People with poor balance need a handhold when they step over the side of a bath, sit down in it and get up again. Many rent their home or share the bath, so nothing may be drilled or glued. They need a removable grab bar that clamps onto the bath's side wall. It gives a high hold for stepping over and a lower one for sitting and rising. It steadies the user and does not lift them.

The user or a carer fits it by hand, without tools, and takes it off for cleaning. It must not mark enamel or acrylic. It lives in steam, soap and standing water, and is used daily.

| Need | Target or limit |
|---|---|
| Yearly volume | 30,000 |
| Bath wall thickness, 50 mm below the rim | 90 to 175 mm |
| Slope of the inner wall | up to 8° either way from upright |
| Flat wall available below the rim, each side | 120 mm |
| Length taken up along the rim | 180 mm at most |
| Top of high hold above rim | 330 to 420 mm |
| Centre of low hold above rim | 140 to 200 mm |
| Grip diameter | 22 to 35 mm |
| Clear width for a hand | 80 mm or more |
| Downward load (136 kg user) | 1335 N |
| Horizontal pull at the high hold, any direction, wet or dry | 440 N without yielding or slipping |
| Tightening effort | 3.5 N m at most |
| Mean pressure on the bath wall | 0.4 MPa at most |
| Reach outside the bath, from the outer wall | 90 mm at most |
| Reach into the bath, from the rim's inner edge | 60 mm at most |
| Mass | 3 kg at most |

# The design

**Loads and the handhold**

The horizontal pull governs: 440 N at the high hold strains the steel far more than 1335 N downward. The top goes 375 mm above the rim and the low hold 165 mm.

A single post of 25 x 1.5 mm tube is the lightest handhold. Pulled across the bath, its foot sees 440 N x 355 mm = 156 N m on a section modulus of 614 mm³, or 255 MPa before the weld adds anything. A loop with two legs halves that to 127 MPa and gives the low hold two ends to stand on. So I bend one S355 tube through 180° at a 58 mm centre-line radius, 2.3 diameters, which a mandrel bender makes in one bend. The legs stand 91 mm apart in the clear. The crossbar is the same tube, sawn, with a saddle milled in each end.

**Spanning 90 to 175 mm without sticking out**

The plain answer is a fixed yoke with a screw pushing on the outer wall. On the widest wall that screw is wound back by the whole 85 mm range, and with a 33 mm knob it stands at least 118 mm out. The limit is 90.

Instead the screw turns in one place at the outside and draws the inner jaw towards it. Its nut sits in a hollow square slider, so the screw's tip runs on into the slider and never shows. The knob's face stays 84.8 mm from the outer wall at every setting. The stroke is 96 mm and the pads open from 84 to 180 mm.

The slider carries a drop arm down to the inner jaw, so the clamp force acts 65.5 mm below the screw and tries to tip the slider in its guide. Engagement matters. A guide that stopped short of the drop arm would hold only about 28 mm of slider at full opening. I let the roof reach over the arm and notch the floor for it, 27 mm long, and keep 55 mm.

**Clamp force**

The thread is M10 x 1.5. With friction of 0.12 in the greased thread and 0.06 at the collar, 3 N m gives 3000 / (0.87 + 0.41) = about 2350 N. The lead angle is 3°, so the thread locks itself.

Friction in the guide takes a share. With 0.15 on the glides, the pads get 2350 / (1 + 0.3 x 65.5 / L), where L is the distance between the bearing points. L is about 119 mm closed and 45 mm fully open, before coating, which gives some 2000 N and 1600 N.

The rubber pads creep, and a screw that bears on plain washers has little spring to follow them. So four disc springs, 20 x 10.2 x 1.1 mm, sit under the knob's collar as two nested pairs, back to back. 2350 N presses them in by about 0.5 mm, so 0.1 mm of creep costs about a fifth of the force. They go flat near 3900 N. A third pair would let the screw's clip touch the closed slider, which is only 0.6 mm away.

A hard pull across the bath prises the jaws and raises the force. My estimate is 2800 N, still to be tested, and I size slider and jaw for it. The moment is 2800 x 65.5 = 183 N m. In a 25 x 2.5 square tube (about 1350 mm³) that is 136 MPa; a 20 x 2 tube would see 265 MPa before the welded corner concentrates it.

**Guide and glides**

The guide is 35 x 3.5 mm drawn tube with a 28 mm bore. A 30 x 2 tube would leave 0.5 mm a side for bearings. The wall is heavy because the roof at the mouth has no floor to tie it.

Painted steel on painted steel would scrape, so acetal goes between: a liner in the mouth and two half caps on the slider's tail. The liner's roof fills the corners of both tubes, so that load passes from side wall to side wall and hardly bends the roof. The seats are crowned at 600 mm radius, because the slider tilts and would otherwise bear on an edge. Vertical play is 0.7 mm before coating. A domed plug pins the liner through the roof.

**The two jaws**

The fixed jaw could be a plain angle of 4 mm plate. With 2800 N on its face, 49.5 mm below the top plate's mid-plane, the bend would see 139 N m on 160 x 4 mm, about 325 MPa, and it would spread. So the same strip turns up again through a U-bend and rises as a tapering brace to the guide's end. Welded to the guide, it closes a frame and gives the screw its thrust face. The jaw is 160 mm wide and reaches 105 mm below the rim.

The inner jaw must follow the wall. Over a 76 mm pad an 8° slope opens a wedge of 10.7 mm, far more than 3 mm of rubber can fill. The plate therefore rocks on an M8 bolt, about 10° one way and 13° the other.

All three contact faces carry 3 mm EPDM pads. Under a smooth pad soapy water would stay as a film, so the two on the wall have upright grooves, 1 mm wide and deep and 8 mm apart, that let it out.

**Making 30,000 a year**

The fixed jaw and the bracket come from progressive dies, so each has one thickness and inner bend radii of at least that thickness. The guide is sawn, then notched and drilled in one set-up. Slider and drop arm are sawn and drilled. Liner, tail caps and plug are moulded in two-part tools. The stainless screw is cold-headed and thread-rolled, and the polypropylene knob is moulded over its knurled head. The nut is brass bar. Jaw plate and tail plate are stamped, and the pads are die-cut from adhesive-backed sheet, moulded with grooves for the two on the wall. Washers, disc springs, clip, fasteners and tube plugs are bought. The steel weldments are phosphate-dipped, then powder-coated, before any plastic or rubber goes on.

**Assembly**

The guide is welded to the top plate and brace, then the finished loop is welded astride it. Drop arm and tail plate are welded to the slider, and bracket to jaw plate. After coating, the pads go on. The liner slips over the slider, the nut goes down the bore, the tail caps peg into it, and the jaw is bolted on. The screw passes through washers, springs and brace and is held by a push-on clip. The knob draws the slider in, the plug pins the liner, and a stop washer goes on the screw's tip through the slider's open end, which is then plugged.

**Check against the brief**

- Wall range: met, 84 to 180 mm against 90 to 175, except at one corner: a 175 mm wall undercut by 8° is 182 mm wide at its rim, and whether the open jaw can be worked past it is to be tested, and if it can't, the stroke must grow. Slope: met for fit, 10° and 13° against 8°.
- Flat wall: met, 105 of 120 mm used. Length along the rim: met, 160 of 180 mm.
- Holds: met, 375 mm (330 to 420) and 165 mm (140 to 200). Grip: met, 25 mm (22 to 35), with 91 mm clear (80 or more).
- Downward load: met; 1335 N at the middle of the crossbar bends it at 1335 x 116 / 4 / 614 = 63 MPa at most, the two legs see 6 MPa, and the feet stand over the rim.
- Horizontal pull, strength: to be tested. I estimate 350 MPa at the toe of a leg weld at 440 N, against a yield of 355. A rail that catches falls needs more in hand: the legs' feet must be reinforced, by how much is to be worked out, and it adds mass.
- Horizontal pull, grip: missed on wet or soapy walls, to be tested on dry ones. Along the rim, 440 N x 363 mm = 160 N m is held only by friction on two pads, at levers of about 88 mm from the end of the rim pad. That needs a coefficient of about 0.45 on the narrowest wall and 0.57 on the widest, and more on a slope. The grooves shed soapy water, but the clamp also needs more force; how much must follow from friction measured on soaped enamel and acrylic, and it will cost steel, stronger glides and stiffer springs. The 3.5 N m allowed gives only a sixth more on this screw, and 0.4 MPa on the inner pad allows 3220 N, prising included; beyond these the screw must give more force for the same effort, and the pad must be larger.
- Effort: 3 N m of 3.5, met at the present clamp force. Pressure: 2800 N on the inner pad, 106 x 76 mm without its grooves, is 0.35 MPa of 0.4, met if tests bear out the 2800 N. The extra force for wet walls reopens both.
- Reach: met, 84.8 of 90 mm outside; inside, of 60 mm, 43 mm on an upright wall and about 49 mm at 8°.
- Mass: missed, about 3.8 kg. The fixed jaw is about 1.5, loop and crossbar 0.75, guide 0.5, slider tubes 0.35, and the rest 0.7. A 3 mm jaw would save 0.4 kg but raise its bending stresses (4/3)² = 1.8 times, and I estimate 295 MPa in the top plate already. Will the buyer accept 3.8 kg, and what the stronger parts add?
- Volume: the processes suit 30,000 a year.
- Fitting by hand: met, the knob alone does it, in 96 / 1.5 = 64 turns for the full stroke.
- Marking: not shown. Whether the EPDM stains acrylic or enamel under lasting pressure must be tested, and another rubber chosen if it does.
- Steam, soap and daily use: not shown. Powder hardly reaches inside the tubes, so their protection must be chosen, and corrosion and weld fatigue tested.

Other weak spots remain. The acetal sits near its lasting limit when clamped on the widest wall, and the liner's seat relies on tube corner radii held within 0.1 mm. The plug has only 0.1 mm of press before coating; its fit must be settled on coated guides. Rubber creeps, and the disc springs make up for only part of it, so the user must retighten now and then. If that is forgotten the rail can slip, so the clamp needs more spring travel or a sign that shows low force; how far the pads creep is to be tested. First samples need a proof load at full opening.

Open points, not yet in the model that follows:

- Pad size, glides and clamp force, leg feet, creep, protection inside the tubes: each holds up release.
- Mass: waits for the buyer's answer.

design.py (build123d, millimetres) builds the pieces and their assembly, and ends with product, the parts list, where each made piece names the folder of its shop programs. Its other words: bodies: what moves as one, the first standing still; joins: how the copies of a body hold; joints: a tree, each at 0 in the pose drawn; holds_by: the pair that keeps a setting, or hand, or load; stops: copies that meet at the end of a range; couples: gears, screws, belts and cables; order: each copy with the way it comes from, and how far; show: about six seconds of the product at work; stands: false if it is held, hung or bolted down; mounted: what a wall, door or bench holds; carries: the load of its use; yearly: how many are made in a year; spec: the ratings, loads, sizes and flows of such a product.

FILE: design.py
"""Clamp-on bathtub grab rail. X runs along the clamp screw from the fixed jaw's bath face, Y along the bath wall."""
from math import acos, atan2, degrees, hypot, radians, tan

from build123d import *


# Fixed jaw: top plate, clamping face, U-bend and brace from one plate
JAW_T = 4
JAW_W = 160
TOP_Z = 112  # upper face of the top plate
TOP_REACH = 84
TOP_BEND_R = 4
TOP_CORNER_R = 6
U_R = 17  # outside
U_WIDTH = 2 * U_R
BRACE_X = U_WIDTH - JAW_T  # inner face of the brace
BRACE_SHOULDER_Z = 30  # the brace narrows from here up
BRACE_BLEND_R = 12
SCREW_HOLE_D = 13  # lets the M10 screw float into line with its nut
FOOT_VENT_D = 8  # under each leg

# Loop and crossbar; no weld beads are drawn
HEIGHT = 480
TUBE_D = 25
TUBE_WALL = 1.5
LOOP_X = -40
LOOP_R = 58
LEG_L = HEIGHT - TOP_Z - TUBE_D / 2 - LOOP_R
CROSSBAR_UP = 158  # above the feet
CROSSBAR_L = 104
CROSSBAR_VENT_D = 4

# Slider: an L of one square tube, EN 10305-5, drawn, its corner radius within 0.1 for the liner's seat
SLIDER = 25
SLIDER_WALL = 2.5
SLIDER_L = 149
TAIL_T = 4  # a plate closes the tail: it takes the nut's pull, and keeps the tube square where it bears
BUFFER = 3  # closed, the tail glides lie between that plate and the brace
TAIL_X = BRACE_X - BUFFER - TAIL_T  # the tube's inner end
SLIDER_END_X = TAIL_X - SLIDER_L
DROP_L = 74
DROP_X = SLIDER_END_X + SLIDER / 2
STROKE = 96  # the pads open from 84 to 180
NUT = 18  # square bar, EN 12164; floats by 1 a side in the slider's bore
NUT_R = 1.2
NUT_L = 22
NUT_LEAD_IN = (10.5, 11)  # a plain bore before the thread: diameter, depth
NUT_POCKET_D = 7.5  # across the lead-in, for the glides' pegs, by which the nut pushes the slider open
PEG_FROM_TAIL = 6

# Guide: its roof reaches over the drop arm, and holds 55 of the slider at full opening
GUIDE = 35  # drawn tube with a smooth bore, +0.2/0, its corner radius within 0.1; the next stock size up, which leaves room for the glides
GUIDE_WALL = 3.5  # for the mouth, whose roof has no floor to tie it
BORE = GUIDE - 2 * GUIDE_WALL
GUIDE_L = 154
MOUTH_X = BRACE_X - GUIDE_L
AXIS_Z = TOP_Z + GUIDE / 2
NOTCH_L = 27  # in the floor, for the drop arm and its weld
NOTCH_W = 27
NOTCH_R = 6.5
DRAIN_FROM_BRACE = 12

# Acetal glides: a liner in the guide's mouth, and two shells on the slider's tail
GLIDE_T = 1.15  # above and below; leaves 0.7 of play before coating
GLIDE_SIDE_T = 1.1
GLIDE_GAP = 0.2  # between a glide and the slider
GLIDE_R = 4  # outside and inside corners, where they stay clear of the tubes' own
SEAT_W = SLIDER + 0.1
SEAT_R = 2 * SLIDER_WALL + 0.1  # the liner's roof fills the corners of both tubes, so that the load passes from side wall to side wall
SEAT_FLANK = 25  # below its corners a seat opens by this angle
SEAT_CROWN_R = 600  # along the slider, which tilts under load and must not bear on an edge
LINER_APEX = 21  # of the crown, from the mouth
TAIL_APEX = 18  # of the crown, from the slider's tail
GLIDE_DRAFT = 0.5
SHUT_DRAFT = 4  # where the mould's halves pass each other
LINER_FLOOR_L = 8
LINER_SKIRT = 7  # its sides reach so far past the axis
LIP_T = 2
TAIL_GLIDE_L = 21
TAIL_GLIDE_H = 12
TAIL_GLIDE_X = BRACE_X - TAIL_GLIDE_L / 2
PEG_D = 5
PEG_L = 6.2
PEG_HOLE_D = 6

# The domed plug pins the liner in the guide
PLUG_FROM_MOUTH = 16
PLUG_HEAD_D = 16.5
PLUG_HEAD_H = 1.6
PLUG_HOLE_D = 8
PLUG_DEEP = GUIDE_WALL + 0.9
PRESS = 0.1  # its stem is so much over the hole, before coating
STEM_WALL = 1.2  # of plug and pegs

# Rocking jaw
PLATE_T = 3
PLATE_W = 125
PLATE_H = 80
PLATE_R = 8
PIVOT_Z = 64  # shares the face pad's height as an inward and an outward pull need it
PLATE_BELOW = 7  # the plate's middle, from the pivot
PIVOT_D = 8  # M8 bolt
PIVOT_HOLE_D = 8.5  # for the M8 bolt
PIVOT_BOLT_L = 45
PIVOT_WASHER = (8.4, 16, 1)  # bore, outside, thickness
ROCK_GAP = 5  # between bracket and drop arm
BRACKET_H = 54  # its lower part
PIVOT_PLAY = 0.5  # a side, before coating
BRACKET_IN = SLIDER + 2 * (PIVOT_WASHER[2] + PIVOT_PLAY)
BRACKET_BEND_R = 3
BRACKET_CORNER_R = 3
BRACKET_BEHIND = 13  # cheeks reach so far behind the pivot
JAW_LEAN = -4
WEB_X = SLIDER / 2 + ROCK_GAP  # from the pivot to the inside of the bracket's web

# Pads, 55 Shore A
PAD_T = 3
PAD_R = 6
PAD_GROOVE = 1  # wide and deep; upright, in the two pads on the wall
PAD_GROOVE_PITCH = 8
JAW_PAD = (PLATE_W - 4, PLATE_H - 4)
FACE_PAD = (JAW_W - 10, 86)
TOP_PAD = (JAW_W - 10, 77)
FACE_PAD_Z = (U_R + TOP_Z - JAW_T - TOP_BEND_R) / 2
TOP_PAD_X = 2 + TOP_PAD[1] / 2 - TOP_REACH

# Lead screw, M10 x 1.5, greased, and its washers
THREAD_D = 10
PITCH = 1.5
PLAIN_L = 23.3
COLLAR_D = 17
COLLAR_L = 3
STUB_D = 10  # knurled, carries the knob
STUB_L = 27
GROOVE_D = 8.6  # locks the knob endwise
GROOVE_W = 3
GROOVE_Z = COLLAR_L + 4
STEEL_WASHER = (10.5, 25, 4)  # DIN 7349 M10
THRUST_WASHER = (10.3, 20, 1.5)  # its PTFE face lies on the collar
DISC_SPRING = (10.2, 20, 1.1, 1.55)  # DIN 2093 A 20: bore, outside, thickness, free height
SPRINGS_X = U_WIDTH + STEEL_WASHER[2]  # a steel washer lies at each end of the springs
SPRINGS_L = 2 * (DISC_SPRING[2] + DISC_SPRING[3])  # two nested pairs, back to back
COLLAR_X = SPRINGS_X + SPRINGS_L + STEEL_WASHER[2] + THRUST_WASHER[2]
CLIP = (18.4, 1.9, 0.3)  # push-on ring for a 10 shaft: outside, height, thickness
END_PLAY = 0.5

# At full opening the nut, still whole on the thread, meets a washer on the screw's tip
TIP_X = TAIL_X - NUT_L - STROKE
SHANK_L = COLLAR_X - TIP_X
STOP_D = 5  # M5
STOP_SCREW_L = 10
STOP_TAP_L = 11
STOP_DRILL = (4.2, 14)  # diameter, depth
STOP_WASHER = (5.3, 15, 2)  # DIN 7349 M5

# Tube plugs, to their sold sizes
TUBE_PLUG_HEAD = 4
TUBE_PLUG_EDGE_R = 1.6
TUBE_PLUG_DEEP = 13

# Knob, measured from the collar's bearing face
KNOB_D = 68
KNOB_BACK = 15
KNOB_FACE = 33
CROWN_R = 200
KNOB_WALL = 2.5
KNOB_EDGE_R = 2
KNOB_TURN = 55  # first lobe, above +Y
LOBES = 3
LOBE_CORNER_R = 3
SCALLOP_R = 28
WAIST_R = 16.5
HUB_D = 30
HUB_CLEAR = 0.5  # the collar bears, not the plastic
RIB_T = 1.4
CORE_R = 0.6
DRAFT = 1

ON_FLOOR = (Align.CENTER, Align.CENTER, Align.MIN)
HANGING = (Align.CENTER, Align.CENTER, Align.MAX)


def jaw_section():
    """Top plate, face and U-bend."""
    with BuildSketch(Plane.XZ) as section:
        with Locations((U_R, U_R)):
            Circle(U_R)
            Circle(U_R - JAW_T, mode=Mode.SUBTRACT)
            Rectangle(U_WIDTH, U_R, align=(Align.CENTER, Align.MIN), mode=Mode.SUBTRACT)
        Polygon((-TOP_REACH, TOP_Z), (-TOP_REACH, TOP_Z - JAW_T), (0, TOP_Z - JAW_T), (0, U_R), (JAW_T, U_R), (JAW_T, TOP_Z), align=None)
        for z, radius in ((TOP_Z - JAW_T, TOP_BEND_R), (TOP_Z, TOP_BEND_R + JAW_T)):
            fillet([v for v in section.vertices() if abs(v.Y - z) < 0.01 and v.X > -1], radius)
    return section.sketch


def make_fixed_jaw():
    with BuildPart() as jaw:
        extrude(jaw_section(), amount=JAW_W / 2, both=True)
        fillet(jaw.edges().filter_by(Axis.Z).group_by(Axis.X)[0], TOP_CORNER_R)
        with BuildSketch(Plane.YZ.offset(BRACE_X)) as brace:
            side = [(JAW_W / 2, U_R), (JAW_W / 2, BRACE_SHOULDER_Z), (GUIDE / 2, TOP_Z), (GUIDE / 2, TOP_Z + GUIDE)]
            Polygon(*side, *[(-y, z) for y, z in reversed(side)], align=None)
            fillet(brace.vertices().filter_by_position(Axis.Y, U_R + 1, TOP_Z + 1), BRACE_BLEND_R)
            fillet(brace.vertices().group_by(Axis.Y)[-1], 2 * GUIDE_WALL)
            with Locations((0, AXIS_Z)):
                Circle(SCREW_HOLE_D / 2, mode=Mode.SUBTRACT)
        extrude(amount=JAW_T)
        with Locations((LOOP_X, -LOOP_R, TOP_Z), (LOOP_X, LOOP_R, TOP_Z)):
            Hole(FOOT_VENT_D / 2, JAW_T)
    return jaw.part


def make_loop():
    with BuildPart() as loop:
        with BuildLine(Plane.YZ):
            Line((-LOOP_R, 0), (-LOOP_R, LEG_L))
            ThreePointArc((-LOOP_R, LEG_L), (0, LEG_L + LOOP_R), (LOOP_R, LEG_L))
            Line((LOOP_R, LEG_L), (LOOP_R, 0))
        with BuildSketch(), Locations((0, -LOOP_R)):
            Circle(TUBE_D / 2)
            Circle(TUBE_D / 2 - TUBE_WALL, mode=Mode.SUBTRACT)
        sweep()
        with Locations((0, 0, CROSSBAR_UP)):
            Cylinder(CROSSBAR_VENT_D / 2, 2 * LOOP_R, rotation=(90, 0, 0), mode=Mode.SUBTRACT)
    return loop.part


def make_crossbar():
    with BuildPart() as bar:
        with BuildSketch(Plane.YZ):
            Circle(TUBE_D / 2)
            Circle(TUBE_D / 2 - TUBE_WALL, mode=Mode.SUBTRACT)
        extrude(amount=CROSSBAR_L / 2, both=True)
        with Locations((-LOOP_R, 0), (LOOP_R, 0)):
            Cylinder(TUBE_D / 2, 2 * TUBE_D, mode=Mode.SUBTRACT)  # saddles
    return bar.part


def square_tube(side, wall, length):
    """Along x from 0."""
    with BuildPart() as tube:
        with BuildSketch(Plane.YZ):
            RectangleRounded(side, side, 2 * wall)
            RectangleRounded(side - 2 * wall, side - 2 * wall, wall, mode=Mode.SUBTRACT)
        extrude(amount=length)
    return tube.part


def make_guide():
    """Its origin is at the mouth."""
    with BuildPart() as guide:
        add(square_tube(GUIDE, GUIDE_WALL, GUIDE_L))
        with BuildSketch():
            RectangleRounded(2 * NOTCH_L, NOTCH_W, NOTCH_R)
        extrude(amount=-GUIDE, mode=Mode.SUBTRACT)
        with Locations((PLUG_FROM_MOUTH, 0, GUIDE / 2), (GUIDE_L - DRAIN_FROM_BRACE, 0, -GUIDE / 2)):
            Hole(PLUG_HOLE_D / 2, 2 * GUIDE_WALL)
    return guide.part


def make_slider_arm():
    """Its origin is at the outer end."""
    with BuildPart() as arm:
        add(square_tube(SLIDER, SLIDER_WALL, SLIDER_L))
        with Locations((SLIDER_L - PEG_FROM_TAIL, 0)):
            Hole(PEG_HOLE_D / 2)
    return arm.part


def make_tail_plate():
    with BuildPart() as plate:
        add(rounded_sheet((SLIDER, SLIDER), 2 * SLIDER_WALL, TAIL_T))
        Hole(SCREW_HOLE_D / 2)
    return plate.part


def make_drop_arm():
    """Its origin is at the upper end."""
    with BuildPart() as arm:
        add(square_tube(SLIDER, SLIDER_WALL, DROP_L))
        with Locations(Plane.XZ), Locations((AXIS_Z - SLIDER / 2 - PIVOT_Z, 0)):
            Hole(PIVOT_HOLE_D / 2)
    return arm.part


def make_slider_nut():
    """It bears on the tail plate at z = 0."""
    with BuildPart() as nut:
        with BuildSketch():
            RectangleRounded(NUT, NUT, NUT_R)
        extrude(amount=-NUT_L)
        CounterBoreHole(THREAD_D / 2, NUT_LEAD_IN[0] / 2, NUT_LEAD_IN[1])
        with Locations(Plane.XZ), Locations((0, -PEG_FROM_TAIL)):
            Hole(NUT_POCKET_D / 2)
    return nut.part


def drafted_block(length, width, height, radius, end_draft=GLIDE_DRAFT):
    """Stands on z = 0 and narrows upward; its two long top edges are round."""
    with BuildPart() as block:
        with BuildSketch(Plane.YZ) as section:
            Trapezoid(width, height, 90 - GLIDE_DRAFT, align=(Align.CENTER, Align.MIN))
            fillet(section.vertices().group_by(Axis.Y)[-1], radius)
        extrude(amount=length, both=True)
        with BuildSketch(Plane.XZ):
            Trapezoid(length, height, 90 - end_draft, align=(Align.CENTER, Align.MIN))
        extrude(amount=width, both=True, mode=Mode.INTERSECT)
    return block.part


GLIDE_IN = SLIDER + 2 * GLIDE_GAP
GLIDE_OUT = GLIDE_IN + 2 * GLIDE_SIDE_T
LEAN = 2 * tan(radians(GLIDE_DRAFT))  # width gained for each millimetre of depth


def crowned_room(length, depth, radius, apex):
    """The slider's room in a glide. It stands on z = 0, and its seat comes lowest, to the depth, at x = apex."""
    with BuildPart() as ring:
        with BuildSketch(Plane.YZ), Locations((0, SEAT_CROWN_R + radius + depth / 2)):
            Trapezoid(SEAT_W - 2 * radius + 2 * depth * tan(radians(SEAT_FLANK)), depth, 90 - SEAT_FLANK, rotation=180)
            offset(amount=radius)
        revolve(axis=Axis.Y)
    return drafted_block(length, GLIDE_IN + LEAN * depth, 2 * depth, radius) & Pos(apex, 0, depth + SEAT_CROWN_R) * ring.part


def tail_glide_body():
    return drafted_block(TAIL_GLIDE_L, GLIDE_OUT, TAIL_GLIDE_H, GLIDE_R, SHUT_DRAFT)


def make_tail_glide():
    """Half a cap for the slider's tail; it stands on the edges of its sides."""
    seat = TAIL_GLIDE_H - GLIDE_T
    with BuildPart() as glide:
        add(tail_glide_body())
        with Locations((-BUFFER + LEAN * seat / 2 - TAIL_GLIDE_L / 2, 0)):
            add(crowned_room(2 * TAIL_GLIDE_L, seat, GLIDE_R, TAIL_GLIDE_L - TAIL_APEX), mode=Mode.SUBTRACT)
        with BuildSketch(Plane.YZ), Locations((0, seat - SLIDER / 2)):
            Circle(CLIP[0] / 2 + 1.5)  # clears the retaining clip
        extrude(amount=TAIL_GLIDE_L, mode=Mode.SUBTRACT)
        with Locations((TAIL_X - PEG_FROM_TAIL - TAIL_GLIDE_X, 0, seat + GLIDE_GAP)):
            Cone((PEG_D - LEAN * PEG_L) / 2, PEG_D / 2, PEG_L, align=HANGING)
            Cone(PEG_D / 2 - STEM_WALL, (PEG_D - LEAN * PEG_L) / 2 - STEM_WALL, PEG_L, align=HANGING, mode=Mode.SUBTRACT)
    return glide.part


def liner_body():
    """The liner's outside; its origin is at the guide's mouth."""
    length, top = LIP_T + NOTCH_L + LINER_FLOOR_L, GLIDE_IN / 2 + GLIDE_T
    with BuildPart() as body:
        with Locations((length / 2 - LIP_T - 1, 0)):
            add(drafted_block(length + 2, GLIDE_OUT + LEAN * LINER_SKIRT, GUIDE, GLIDE_R, SHUT_DRAFT))
        mirror(about=Plane.XY)
        with BuildSketch(Plane.YZ):
            RectangleRounded(BORE, 2 * top, GUIDE_WALL)  # the bore's own corners
        extrude(amount=2 * length, both=True, mode=Mode.INTERSECT)
        with BuildSketch(Plane.XZ) as lip:  # covers the roof's cut edge
            lean = tan(radians(SHUT_DRAFT))
            Polygon((0, top), (0, GUIDE / 2), ((GUIDE / 2) * lean - LIP_T - 1, GUIDE / 2), (top * lean - LIP_T - 1, top), align=None)
            fillet(lip.vertices().group_by(Axis.Y)[-1].sort_by(Axis.X)[0], GLIDE_SIDE_T)
        extrude(amount=GLIDE_IN / 2 - GLIDE_R, both=True)
    return body.part


def liner_rooms():
    """Open below over the notch, where the roof bears, and open above behind it, where the floor bears."""
    depth, middle, rooms = GLIDE_IN / 2 + LINER_SKIRT, NOTCH_L - 1, []
    for turn, radius, apex in ((0, SEAT_R, LINER_APEX - middle), (180, GLIDE_R, 0)):
        with BuildPart() as room:
            with Locations((0, 0, -LINER_SKIRT)):
                add(crowned_room(4 * NOTCH_L, depth, radius, apex))
                Box(4 * NOTCH_L, GUIDE, GUIDE, align=HANGING)
            split(bisect_by=Plane.YZ.rotated((0, -SHUT_DRAFT, 0)), keep=Keep.BOTTOM)
        rooms.append(Pos(middle, 0) * Rot(0, turn, 0) * room.part)
    return rooms


def make_guide_liner():
    with BuildPart() as liner:
        add(liner_body())
        add(liner_rooms(), mode=Mode.SUBTRACT)
        with Locations((PLUG_FROM_MOUTH, 0)):
            Hole(PLUG_HOLE_D / 2 + GLIDE_GAP)
    return liner.part


def make_jaw_bracket():
    """A channel round the drop arm; its origin is on the pivot."""
    with BuildPart() as bracket:
        with BuildSketch() as section:
            for grow, mode in ((PLATE_T, Mode.ADD), (0, Mode.SUBTRACT)):
                with Locations((-BRACKET_BEHIND, 0)):
                    Rectangle(BRACKET_BEHIND + WEB_X + grow, BRACKET_IN + 2 * grow, align=(Align.MIN, Align.CENTER), mode=mode)
            fillet(section.vertices().group_by(Axis.X)[1], BRACKET_BEND_R)
            fillet(section.vertices().group_by(Axis.X)[-1], BRACKET_BEND_R + PLATE_T)
        extrude(amount=BRACKET_H / 2, both=True)
        fillet(bracket.edges().filter_by(Axis.Y).group_by(Axis.X)[0], BRACKET_CORNER_R)
        with Locations(Plane.XZ):
            Hole(PIVOT_HOLE_D / 2)
    return bracket.part


def rounded_sheet(size, radius, thickness):
    with BuildPart() as sheet:
        with BuildSketch():
            RectangleRounded(*size, radius)
        extrude(amount=thickness)
    return sheet.part


def make_jaw_plate():
    return rounded_sheet((PLATE_W, PLATE_H), PLATE_R, PLATE_T)


def grooved_pad(size):
    """The side at z = 0 lies on the bath's wall."""
    with BuildPart() as pad:
        add(rounded_sheet(size, PAD_R, PAD_T))
        with GridLocations(PAD_GROOVE_PITCH, PAD_GROOVE_PITCH, int(size[0] / PAD_GROOVE_PITCH), 1):
            Box(PAD_GROOVE, 2 * size[1], 2 * PAD_GROOVE, mode=Mode.SUBTRACT)
    return pad.part


def make_jaw_pad():
    return grooved_pad(JAW_PAD)


def make_face_pad():
    return grooved_pad(FACE_PAD)


def make_top_pad():
    return rounded_sheet(TOP_PAD, PAD_R, PAD_T)


def make_lead_screw():
    """The collar bears at z = 0; the thread points to -z."""
    with BuildPart() as screw:
        Cylinder(THREAD_D / 2, SHANK_L, align=HANGING)
        chamfer(screw.edges().sort_by(Axis.Z)[0], PITCH / 2)
        Cylinder(COLLAR_D / 2, COLLAR_L, align=ON_FLOOR)
        Cylinder(STUB_D / 2, COLLAR_L + STUB_L, align=ON_FLOOR)
        with BuildSketch(Plane.XZ):
            with Locations((GROOVE_D / 2, GROOVE_Z)):
                Rectangle(STUB_D, GROOVE_W, align=Align.MIN)
            with Locations((0, -SHANK_L)):
                r, deep = STOP_DRILL[0] / 2, STOP_DRILL[1]
                Polygon((0, 0), (STOP_D / 2, 0), (STOP_D / 2, STOP_TAP_L), (r, STOP_TAP_L), (r, deep), (0, deep + r / tan(radians(59))), align=None)
        revolve(axis=Axis.Z, mode=Mode.SUBTRACT)
    return screw.part


def crown(inset):
    with BuildPart() as dome, Locations((0, 0, KNOB_FACE - CROWN_R)):
        Sphere(CROWN_R - inset, rotation=(0, 90, 0))
    return dome.part


def lobes(inset):
    """The three-lobed grip with its draft, standing on the parting face."""
    height = KNOB_FACE - KNOB_BACK + 1
    lean = height * tan(radians(DRAFT))
    with BuildPart() as grip:
        with Locations((0, 0, KNOB_BACK)):
            Cone(KNOB_D / 2 - inset, KNOB_D / 2 - inset - lean, height, align=ON_FLOOR, rotation=(0, 0, 180 / LOBES))
            with PolarLocations(WAIST_R + SCALLOP_R, LOBES, 180 / LOBES):
                Cone(SCALLOP_R + inset, SCALLOP_R + inset + lean, height, align=ON_FLOOR, mode=Mode.SUBTRACT)
        fillet([e for e in grip.edges() if e.bounding_box().size.Z > 1], max(LOBE_CORNER_R - inset, 1))
        add(crown(inset), mode=Mode.INTERSECT)
    return grip.part


def knob_body():
    with BuildPart() as body:
        add(lobes(0))
        fillet(body.faces().filter_by(GeomType.SPHERE).edges(), KNOB_EDGE_R)
        with BuildSketch(Plane.XY.offset(KNOB_BACK)):
            Circle(HUB_D / 2)
        extrude(amount=HUB_CLEAR - KNOB_BACK, taper=DRAFT)
    return body.part

def make_knob():
    floor, bore = KNOB_FACE - KNOB_WALL, HUB_D / 2 - KNOB_WALL
    lean = (floor - COLLAR_L) * tan(radians(DRAFT))
    with BuildPart() as lobe_cores:
        add(lobes(KNOB_WALL))
        with Locations((0, 0, KNOB_BACK)):
            Cone(HUB_D / 2, HUB_D / 2 + lean, floor - KNOB_BACK, align=ON_FLOOR, rotation=(0, 0, 180 / LOBES), mode=Mode.SUBTRACT)
        fillet(lobe_cores.faces().filter_by(GeomType.SPHERE).edges(), CORE_R)
    with BuildPart() as hub_core:  # leaves a ribbed boss round the screw
        with BuildSketch(Plane.XZ):
            Polygon((0, 0), (bore, 0), (bore - lean, floor), (COLLAR_D / 2 + lean, floor), (COLLAR_D / 2, COLLAR_L), (0, COLLAR_L), align=None)
        revolve(axis=Axis.Z)
        fillet(hub_core.edges().group_by(Axis.Z)[-1], CORE_R)
        for lobe in range(LOBES):
            with BuildSketch(Plane.YZ.rotated((0, 0, lobe * 360 / LOBES))), Locations((0, (COLLAR_L + floor) / 2)):
                Trapezoid(RIB_T + 2 * lean, floor - COLLAR_L, 90 - DRAFT, rotation=180)
            extrude(amount=HUB_D / 2, mode=Mode.SUBTRACT)
    with BuildPart() as knob:
        add(knob_body())
        add([lobe_cores.part, hub_core.part, make_lead_screw()], mode=Mode.SUBTRACT)
    return knob.part


def make_washer(bore, outside, thickness):
    with BuildPart() as washer:
        Cylinder(outside / 2, thickness, align=ON_FLOOR)
        Hole(bore / 2)
    return washer.part


def make_disc_spring():
    """It stands on its outer edge."""
    bore, outside, t, height = DISC_SPRING
    with BuildPart() as spring:
        with BuildSketch(Plane.XZ):
            Polygon((bore / 2, height - t), (outside / 2, 0), (outside / 2, t), (bore / 2, height), align=None)
        revolve(axis=Axis.Z)
    return spring.part


def make_clip():
    """Keeps the screw in the brace, so that turning back drives the jaw open."""
    (outside, height, t), r = CLIP, THREAD_D / 2
    with BuildPart() as clip:
        with BuildSketch(Plane.XZ):
            Polygon((outside / 2, 0), (outside / 2, t), (r + 2.5, t), (r, height), (r, height - t), (r + 2.5, 0), align=None)
        revolve(axis=Axis.Z)
        with PolarLocations(r, 6):
            Box(4, 1, height, align=ON_FLOOR, mode=Mode.SUBTRACT)  # between its teeth
    return clip.part


def make_stop_screw():
    """ISO 4762 M5."""
    head_d, key = 8.5, 4
    with BuildPart() as screw:
        Cylinder(STOP_D / 2, STOP_SCREW_L, align=HANGING)
        Cylinder(head_d / 2, STOP_D, align=ON_FLOOR)
        with BuildSketch(Plane.XY.offset(STOP_D)):
            RegularPolygon(key / 2, 6, major_radius=False)
        extrude(amount=-STOP_D / 2, mode=Mode.SUBTRACT)
    return screw.part

def make_pivot_bolt():
    """ISO 7380 M8."""
    r, head_r, head_h, top_r, key = PIVOT_D / 2, 7, 4.4, 2.9, 5
    with BuildPart() as bolt:
        with BuildSketch(Plane.XZ):
            with BuildLine():
                Polyline((top_r, head_h), (0, head_h), (0, -PIVOT_BOLT_L), (r - 0.6, -PIVOT_BOLT_L), (r, 0.6 - PIVOT_BOLT_L), (r, 0), (head_r, 0), (head_r, 0.7))
                RadiusArc((head_r, 0.7), (top_r, head_h), -PIVOT_D)
            make_face()
        revolve(axis=Axis.Z)
        with BuildSketch(Plane.XY.offset(head_h)):
            RegularPolygon(key / 2, 6, major_radius=False)
        extrude(amount=-key / 2, mode=Mode.SUBTRACT)
    return bolt.part


def make_pivot_nut():
    """ISO 7040 M8."""
    flats, hexagon_h, ring_d, height = 13, 6.8, 12.2, 9.2
    with BuildPart() as nut:
        with BuildSketch():
            RegularPolygon(flats / 2, 6, major_radius=False)
        extrude(amount=hexagon_h)
        Cylinder(ring_d / 2, height, align=ON_FLOOR)
        Hole(PIVOT_D / 2)
    return nut.part


def make_hole_plug():
    r, rim = (PLUG_HOLE_D + PRESS) / 2, 0.8
    with BuildPart() as plug:
        with BuildSketch(Plane.XZ):
            with BuildLine():
                Polyline((0, PLUG_HEAD_H), (0, 0), (r - STEM_WALL, 0), (r - STEM_WALL, -PLUG_DEEP), (r - 0.3, -PLUG_DEEP), (r, 0.5 - PLUG_DEEP),
                         (r, 0), (PLUG_HEAD_D / 2, 0), (PLUG_HEAD_D / 2, rim))
                TangentArc((0, PLUG_HEAD_H), (PLUG_HEAD_D / 2, rim), tangent=(1, 0))
            make_face()
        revolve(axis=Axis.Z)
    return plug.part


def make_tube_plug():
    """The tube's end lies on z = 0."""
    def layer(inset, z, height):
        side = SLIDER - 2 * inset
        return rounded_sheet((side, side), max(2 * SLIDER_WALL - inset, 0.5), height).moved(Pos(0, 0, z))

    sleeve = SLIDER_WALL + 1.2
    ribs = [layer(SLIDER_WALL, -TUBE_PLUG_DEEP * rib / 4.6, 0.9) for rib in range(1, 5)]
    with BuildPart() as plug:
        add(layer(0, 0, TUBE_PLUG_HEAD))
        fillet(plug.edges().group_by(Axis.Z)[-1], TUBE_PLUG_EDGE_R)
        add([layer(sleeve, -TUBE_PLUG_DEEP, TUBE_PLUG_DEEP), *ribs])
        add(layer(sleeve + 1.6, -TUBE_PLUG_DEEP, TUBE_PLUG_DEEP), mode=Mode.SUBTRACT)
    return plug.part


def along_x(x, z):
    return Plane.YZ.offset(x).location * Pos(0, z)


def facing_bath(x):
    return Pos(x, 0, AXIS_Z) * Rot(0, -90, 0)


def on_pivot(y):
    return Pos(DROP_X, y, PIVOT_Z) * Rot(-90 if y > 0 else 90, 0, 0)


DROP_Z = AXIS_Z - SLIDER / 2 - DROP_L  # the drop arm's lower end

if __name__ == "__main__":
    pivot_washer, tail_glide, tube_plug = make_washer(*PIVOT_WASHER), make_tail_glide(), make_tube_plug()
    steel_washer, disc_spring = make_washer(*STEEL_WASHER), make_disc_spring()
    on_springs = [end * Pos(0, 0, nested * DISC_SPRING[2]) for end in (along_x(SPRINGS_X, AXIS_Z), facing_bath(SPRINGS_X + SPRINGS_L)) for nested in (0, 1)]
    on_jaw = Pos(DROP_X, 0, PIVOT_Z) * Rot(0, JAW_LEAN, 0)
    on_screw = along_x(COLLAR_X, AXIS_Z) * Rot(0, 0, KNOB_TURN)
    on_tail = [Pos(TAIL_GLIDE_X, 0, AXIS_Z) * Rot(turn, 0, 0) * Pos(0, 0, SLIDER / 2 + GLIDE_T - TAIL_GLIDE_H) for turn in (0, 180)]
    assembly = Compound(children=[
        Location() * make_fixed_jaw(),  # Fixed jaw-1
        Pos(MOUTH_X, 0, AXIS_Z) * make_guide(),  # Guide-1
        Pos(MOUTH_X, 0, AXIS_Z) * make_guide_liner(),  # Guide liner-1
        Pos(MOUTH_X + PLUG_FROM_MOUTH, 0, TOP_Z + GUIDE) * make_hole_plug(),  # Hole plug-1
        Pos(LOOP_X, 0, TOP_Z) * make_loop(),  # Loop-1
        Pos(LOOP_X, 0, TOP_Z + CROSSBAR_UP) * Rot(0, 0, 90) * make_crossbar(),  # Crossbar-1
        along_x(-PAD_T, FACE_PAD_Z) * make_face_pad(),  # Face pad-1
        Pos(TOP_PAD_X, 0, TOP_Z - JAW_T - PAD_T) * Rot(0, 0, 90) * make_top_pad(),  # Top pad-1
        Pos(SLIDER_END_X, 0, AXIS_Z) * make_slider_arm(),  # Slider arm-1
        Pos(DROP_X, 0, DROP_Z + DROP_L) * Rot(0, 90, 0) * make_drop_arm(),  # Drop arm-1
        along_x(TAIL_X, AXIS_Z) * make_tail_plate(),  # Tail plate-1
        along_x(TAIL_X, AXIS_Z) * make_slider_nut(),  # Slider nut-1
        *[place * tail_glide for place in on_tail],  # Tail glide
        facing_bath(SLIDER_END_X) * tube_plug,  # Tube plug-1
        Pos(DROP_X, 0, DROP_Z) * Rot(180, 0, 0) * tube_plug,  # Tube plug-2
        on_jaw * make_jaw_bracket(),  # Jaw bracket-1
        on_jaw * along_x(WEB_X + PLATE_T, -PLATE_BELOW) * make_jaw_plate(),  # Jaw plate-1
        on_jaw * along_x(WEB_X + 2 * PLATE_T + PAD_T, -PLATE_BELOW) * Rot(0, 180, 0) * make_jaw_pad(),  # Jaw pad-1
        *[on_pivot(side * SLIDER / 2) * pivot_washer for side in (-1, 1)],  # Pivot washer
        on_pivot(-BRACKET_IN / 2 - PLATE_T) * make_pivot_bolt(),  # Pivot bolt-1
        on_pivot(BRACKET_IN / 2 + PLATE_T) * make_pivot_nut(),  # Pivot nut-1
        *[along_x(x, AXIS_Z) * steel_washer for x in (U_WIDTH, SPRINGS_X + SPRINGS_L)],  # Steel washer
        *[place * disc_spring for place in on_springs],  # Disc spring
        along_x(COLLAR_X - THRUST_WASHER[2], AXIS_Z) * make_washer(*THRUST_WASHER),  # Thrust washer-1
        on_screw * make_lead_screw(),  # Lead screw-1
        on_screw * make_knob(),  # Knob-1
        facing_bath(BRACE_X - END_PLAY) * make_clip(),  # Retaining clip-1
        facing_bath(TIP_X) * make_washer(*STOP_WASHER),  # Stop washer-1
        facing_bath(TIP_X - STOP_WASHER[2]) * make_stop_screw(),  # Stop screw-1
    ])


# The jaw rocks until the bracket's top edge, or the round edge of the drop arm's plug, closes the gap.
EDGE_X, EDGE_Z = SLIDER / 2 - TUBE_PLUG_EDGE_R, PIVOT_Z - DROP_Z + TUBE_PLUG_HEAD - TUBE_PLUG_EDGE_R
ROCK_BACK = -JAW_LEAN - degrees(acos(SLIDER / 2 / hypot(WEB_X, BRACKET_H / 2)) - atan2(BRACKET_H / 2, WEB_X))
ROCK_OUT = -JAW_LEAN + degrees(atan2(EDGE_Z, EDGE_X) - acos((WEB_X - TUBE_PLUG_EDGE_R) / hypot(EDGE_X, EDGE_Z)))
TURNS = 360 * STROKE / PITCH
WHITE = "#e3eaf3 paint"
PLASTIC = "#e3eaf3 plastic"
GREY = "#8a8884 rubber"
STEEL = "mild steel S235"
STRONG_STEEL = "structural steel S355"  # the bent strip is the cold-forming grade S355MC
STAINLESS = "stainless steel 304"
BRASS = "brass C360"
ACETAL = "acetal (POM)"
RUBBER = "rubber EPDM"

product = {
    "name": "Clamp-on bathtub grab rail",
    "yearly": 30000,
    "pieces": {
        "Fixed jaw": {"folder": "fixed_jaw", "material": STRONG_STEEL, "finish": WHITE},
        "Guide": {"folder": "guide", "material": STRONG_STEEL, "finish": WHITE},
        "Loop": {"folder": "loop", "material": STRONG_STEEL, "finish": WHITE},
        "Crossbar": {"folder": "crossbar", "material": STRONG_STEEL, "finish": WHITE},
        "Slider arm": {"folder": "slider_arm", "material": STRONG_STEEL, "finish": WHITE},
        "Drop arm": {"folder": "drop_arm", "material": STRONG_STEEL, "finish": WHITE},
        "Tail plate": {"folder": "tail_plate", "material": STRONG_STEEL, "finish": WHITE},
        "Slider nut": {"folder": "slider_nut", "material": BRASS, "finish": "brass",
                       "threads": [{"male": False, "d": THREAD_D, "pitch": PITCH, "from": [0, 0, -NUT_LEAD_IN[1]], "to": [0, 0, -NUT_L]}]},
        "Guide liner": {"folder": "guide_liner", "material": ACETAL, "finish": PLASTIC},
        "Tail glide": {"folder": "tail_glide", "material": ACETAL, "finish": PLASTIC},
        "Hole plug": {"folder": "hole_plug", "material": ACETAL, "finish": PLASTIC},
        "Jaw bracket": {"folder": "jaw_bracket", "material": STEEL, "finish": WHITE},
        "Jaw plate": {"folder": "jaw_plate", "material": STRONG_STEEL, "finish": WHITE},
        "Jaw pad": {"folder": "jaw_pad", "material": RUBBER, "finish": GREY},
        "Face pad": {"folder": "face_pad", "material": RUBBER, "finish": GREY},
        "Top pad": {"folder": "top_pad", "material": RUBBER, "finish": GREY},
        "Lead screw": {"folder": "lead_screw", "material": STAINLESS, "finish": "stainless steel",
                       "threads": [{"male": True, "d": THREAD_D, "pitch": PITCH, "from": [0, 0, -PLAIN_L], "to": [0, 0, -SHANK_L]},
                                   {"male": False, "d": STOP_D, "pitch": 0.8, "from": [0, 0, -SHANK_L], "to": [0, 0, STOP_TAP_L - SHANK_L]}]},
        "Knob": {"folder": "knob", "material": "PP", "finish": PLASTIC},
        "Steel washer": {"bought": "heavy washer DIN 7349 M10, 10.5 x 25 x 4, black zinc", "material": "steel", "finish": "blackened steel", "grams": 12.7},
        "Disc spring": {"bought": "disc spring DIN 2093 A 20, 20 x 10.2 x 1.1, black zinc flake", "material": "spring steel 50CrV4", "finish": "blackened steel", "grams": 2.0},
        "Thrust washer": {"bought": "PTFE-lined composite thrust washer 10 x 20 x 1.5", "material": "bronze strip with PTFE lining", "finish": "dark grey plastic", "grams": 2.7},
        "Retaining clip": {"bought": "push-on retaining clip for a 10 mm shaft, 18.4 x 1.9", "material": "stainless spring steel 301", "finish": "stainless steel", "grams": 0.5},
        "Stop washer": {"bought": "heavy washer DIN 7349 M5, 5.3 x 15 x 2, stainless", "material": STAINLESS, "finish": "stainless steel", "grams": 2.4},
        "Stop screw": {"bought": f"ISO4762 M5x{STOP_SCREW_L}", "material": STAINLESS, "finish": "stainless steel"},  # with a locking patch
        "Pivot washer": {"bought": "plastic washer M8, 8.4 x 16 x 1, thin, nylon", "material": "pa66", "finish": "white nylon", "grams": 0.17},
        "Pivot bolt": {"bought": f"ISO7380 M8x{PIVOT_BOLT_L}", "material": STAINLESS, "finish": "stainless steel"},
        "Pivot nut": {"bought": "ISO7040 M8", "material": STAINLESS, "finish": "stainless steel"},
        "Tube plug": {"bought": "tube end plug or cap, plug for tube 25 x 25 x 1-2.5", "material": "polyethylene", "finish": PLASTIC, "grams": 3.7},
    },
    "bodies": {
        "frame": ["Fixed jaw-1"],
        "slider": ["Slider arm-1", "Drop arm-1", "Tail plate-1", "Slider nut-1", "Tail glide-1", "Tail glide-2", "Tube plug-1", "Tube plug-2"],
        "jaw": ["Jaw bracket-1", "Jaw plate-1", "Jaw pad-1", "Pivot washer-1", "Pivot washer-2", "Pivot bolt-1", "Pivot nut-1"],
        "knob": ["Lead screw-1", "Knob-1", "Retaining clip-1", "Stop washer-1", "Stop screw-1"],
    },
    "joins": [
        ["Guide-1", "Fixed jaw-1", "weld"],  # MIG, along both sides and round the brace's tip
        ["Crossbar-1", "Loop-1", "weld"],  # MIG, round both saddles
        ["Loop-1", "Fixed jaw-1", "weld"],  # MIG, in a jig, a 3 mm fillet round both feet
        ["Drop arm-1", "Slider arm-1", "weld"],  # MIG, all round: a 3 mm fillet in the inside corner, the other three seams dressed flush
        ["Tail plate-1", "Slider arm-1", "weld"],  # MIG, all round, in the groove that the plate's die roll leaves; dressed flush
        ["Jaw bracket-1", "Jaw plate-1", "weld"],  # MIG, along both bends
        ["Face pad-1", "Fixed jaw-1", "glue"],  # all three pads go on after coating
        ["Top pad-1", "Fixed jaw-1", "glue"],
        ["Jaw pad-1", "Jaw plate-1", "glue"],
        ["Hole plug-1", "Guide-1", "press"],
        ["Tube plug-1", "Slider arm-1", "press"],
        ["Tube plug-2", "Drop arm-1", "press"],
        ["Retaining clip-1", "Lead screw-1", "clamp"],
        ["Knob-1", "Lead screw-1", "overmould"],
    ],
    "joints": [
        {"name": "knob", "type": "hinge", "on": "frame", "moves": "knob", "at": [COLLAR_X, 0, AXIS_Z], "axis": [1, 0, 0], "range": [0, TURNS]},  # the thread locks itself
        {"name": "open", "type": "slide", "on": "frame", "moves": "slider", "at": [BRACE_X, 0, AXIS_Z], "axis": [-1, 0, 0], "range": [0, STROKE]},
        {"name": "rock", "type": "hinge", "on": "slider", "moves": "jaw", "at": [DROP_X, 0, PIVOT_Z], "axis": [0, 1, 0], "range": [ROCK_BACK, ROCK_OUT],
         "holds_by": "posed"},  # swings free: the bath's wall sets it, and off the bath it falls to its outer stop
    ],
    "couples": [{"follows": "open", "drive": "knob", "ratio": PITCH / 360, "between": ["Slider nut-1", "Lead screw-1"]}],
    "stops": [
        {"joint": "open", "at": 0, "between": ["Tail glide-1", "Fixed jaw-1"]},
        {"joint": "open", "at": STROKE, "between": ["Slider nut-1", "Stop washer-1"]},
        {"joint": "rock", "at": ROCK_BACK, "between": ["Jaw bracket-1", "Drop arm-1"]},
        {"joint": "rock", "at": ROCK_OUT, "between": ["Jaw bracket-1", "Tube plug-2"]},
    ],
    "order": [
        {"put": ["Fixed jaw-1"]},
        {"put": ["Guide-1"], "from": [0, 0, 1], "travel": 40},
        {"group": "handle", "steps": [{"put": ["Loop-1"]}, {"put": ["Crossbar-1"], "from": [0, 0, -1], "travel": 180}]},
        {"put": ["@handle"], "from": [0, 0, 1], "travel": 40},
        {"put": ["Top pad-1"], "from": [0, 0, -1], "travel": 120},
        {"put": ["Face pad-1"], "from": [-1, 0, 0], "travel": 90},
        {"group": "jaw", "steps": [
            {"put": ["Jaw plate-1"]},
            {"put": ["Jaw bracket-1"], "from": [-1, 0, 0], "travel": 20},
            {"put": ["Jaw pad-1"], "from": [1, 0, 0], "travel": 20}]},
        {"group": "slider", "steps": [
            {"put": ["Slider arm-1"]},
            {"put": ["Drop arm-1"], "from": [0, 0, -1], "travel": 40},
            {"put": ["Tail plate-1"], "from": [1, 0, 0], "travel": 20},
            {"put": ["Tube plug-2"], "from": [0, 0, -1], "travel": 20},
            {"put": ["Guide liner-1"], "from": [1, 0, 0], "travel": 170},
            {"put": ["Slider nut-1"], "from": [-1, 0, 0], "travel": 160},
            {"put": ["Tail glide-1"], "from": [0, 0, 1], "travel": 20},
            {"put": ["Tail glide-2"], "from": [0, 0, -1], "travel": 20},
            {"put": ["@jaw"], "from": [1, 0, 0], "travel": 40},
            {"put": ["Pivot washer-1", "Pivot washer-2"], "from": [-1, 0, 0], "travel": 30},
            {"put": ["Pivot bolt-1"], "from": [0, -1, 0], "travel": 50},
            {"put": ["Pivot nut-1"], "from": [0, 1, 0], "travel": 20}]},  # run up only until it touches, so that the jaw stays free
        {"group": "screw", "steps": [
            {"put": ["Lead screw-1"]},
            {"put": ["Knob-1"], "from": [1, 0, 0], "travel": 40},
            {"put": ["Thrust washer-1"], "from": [-1, 0, 0], "travel": 150},
            {"put": ["Steel washer-2"], "from": [-1, 0, 0], "travel": 150},
            *[{"put": [f"Disc spring-{n}"], "from": [-1, 0, 0], "travel": 150} for n in (3, 4, 2, 1)],  # from the collar inward
            {"put": ["Steel washer-1"], "from": [-1, 0, 0], "travel": 150}]},
        {"put": ["@screw"], "from": [1, 0, 0], "travel": 140},
        {"put": ["Retaining clip-1"], "from": [-1, 0, 0], "travel": 160},  # pushed home with a tube, through the guide's mouth
        {"put": ["@slider"], "from": [-1, 0, 0], "travel": 160},  # bore and thread greased; the knob draws it in
        {"put": ["Hole plug-1"], "from": [0, 0, 1], "travel": 20},
        {"put": ["Stop washer-1"], "from": [-1, 0, 0], "travel": 45},  # through the slider's open end
        {"put": ["Stop screw-1"], "from": [-1, 0, 0], "travel": 55},
        {"put": ["Tube plug-1"], "from": [-1, 0, 0], "travel": 20},
    ],
    "show": [
        {"move": {"knob": 360 * 40}, "seconds": 3, "steady": True},
        {"move": {"rock": 12}, "seconds": 0.7},
        {"move": {"rock": -JAW_LEAN}, "seconds": 0.5},
        {"move": {"knob": 360 * 10}, "seconds": 2.3, "steady": True},
    ],
    "stands": False,
    "mounted": ["Face pad-1", "Top pad-1"],  # they only press on the bath and hold by friction; the wall's push on the jaw pad is among the loads
    "carries": [{"on": ["Loop-1"], "newtons": 1335}],  # a user of 136 kg
    "spec": {
        "size": [None, JAW_W, HEIGHT],
        "grams": 3000,
        "use": "bathroom, wet",
        "work": [{"drive": "knob", "by": "hand", "out": "open", "travel": STROKE, "newtons": 1500}],
        "loads": [
            *({"on": "Loop-1", "newtons": 440, "way": way, "at": [LOOP_X, 0, HEIGHT - TUBE_D / 2]} for way in ([1, 0, 0], [-1, 0, 0], [0, 1, 0])),
            {"on": "Jaw pad-1", "newtons": 2800, "way": [-1, 0, 0]},  # the clamp force, as a pull of 440 across the bath prises it up
            {"joint": "knob", "newton_metres": 3},
        ],
    },
}
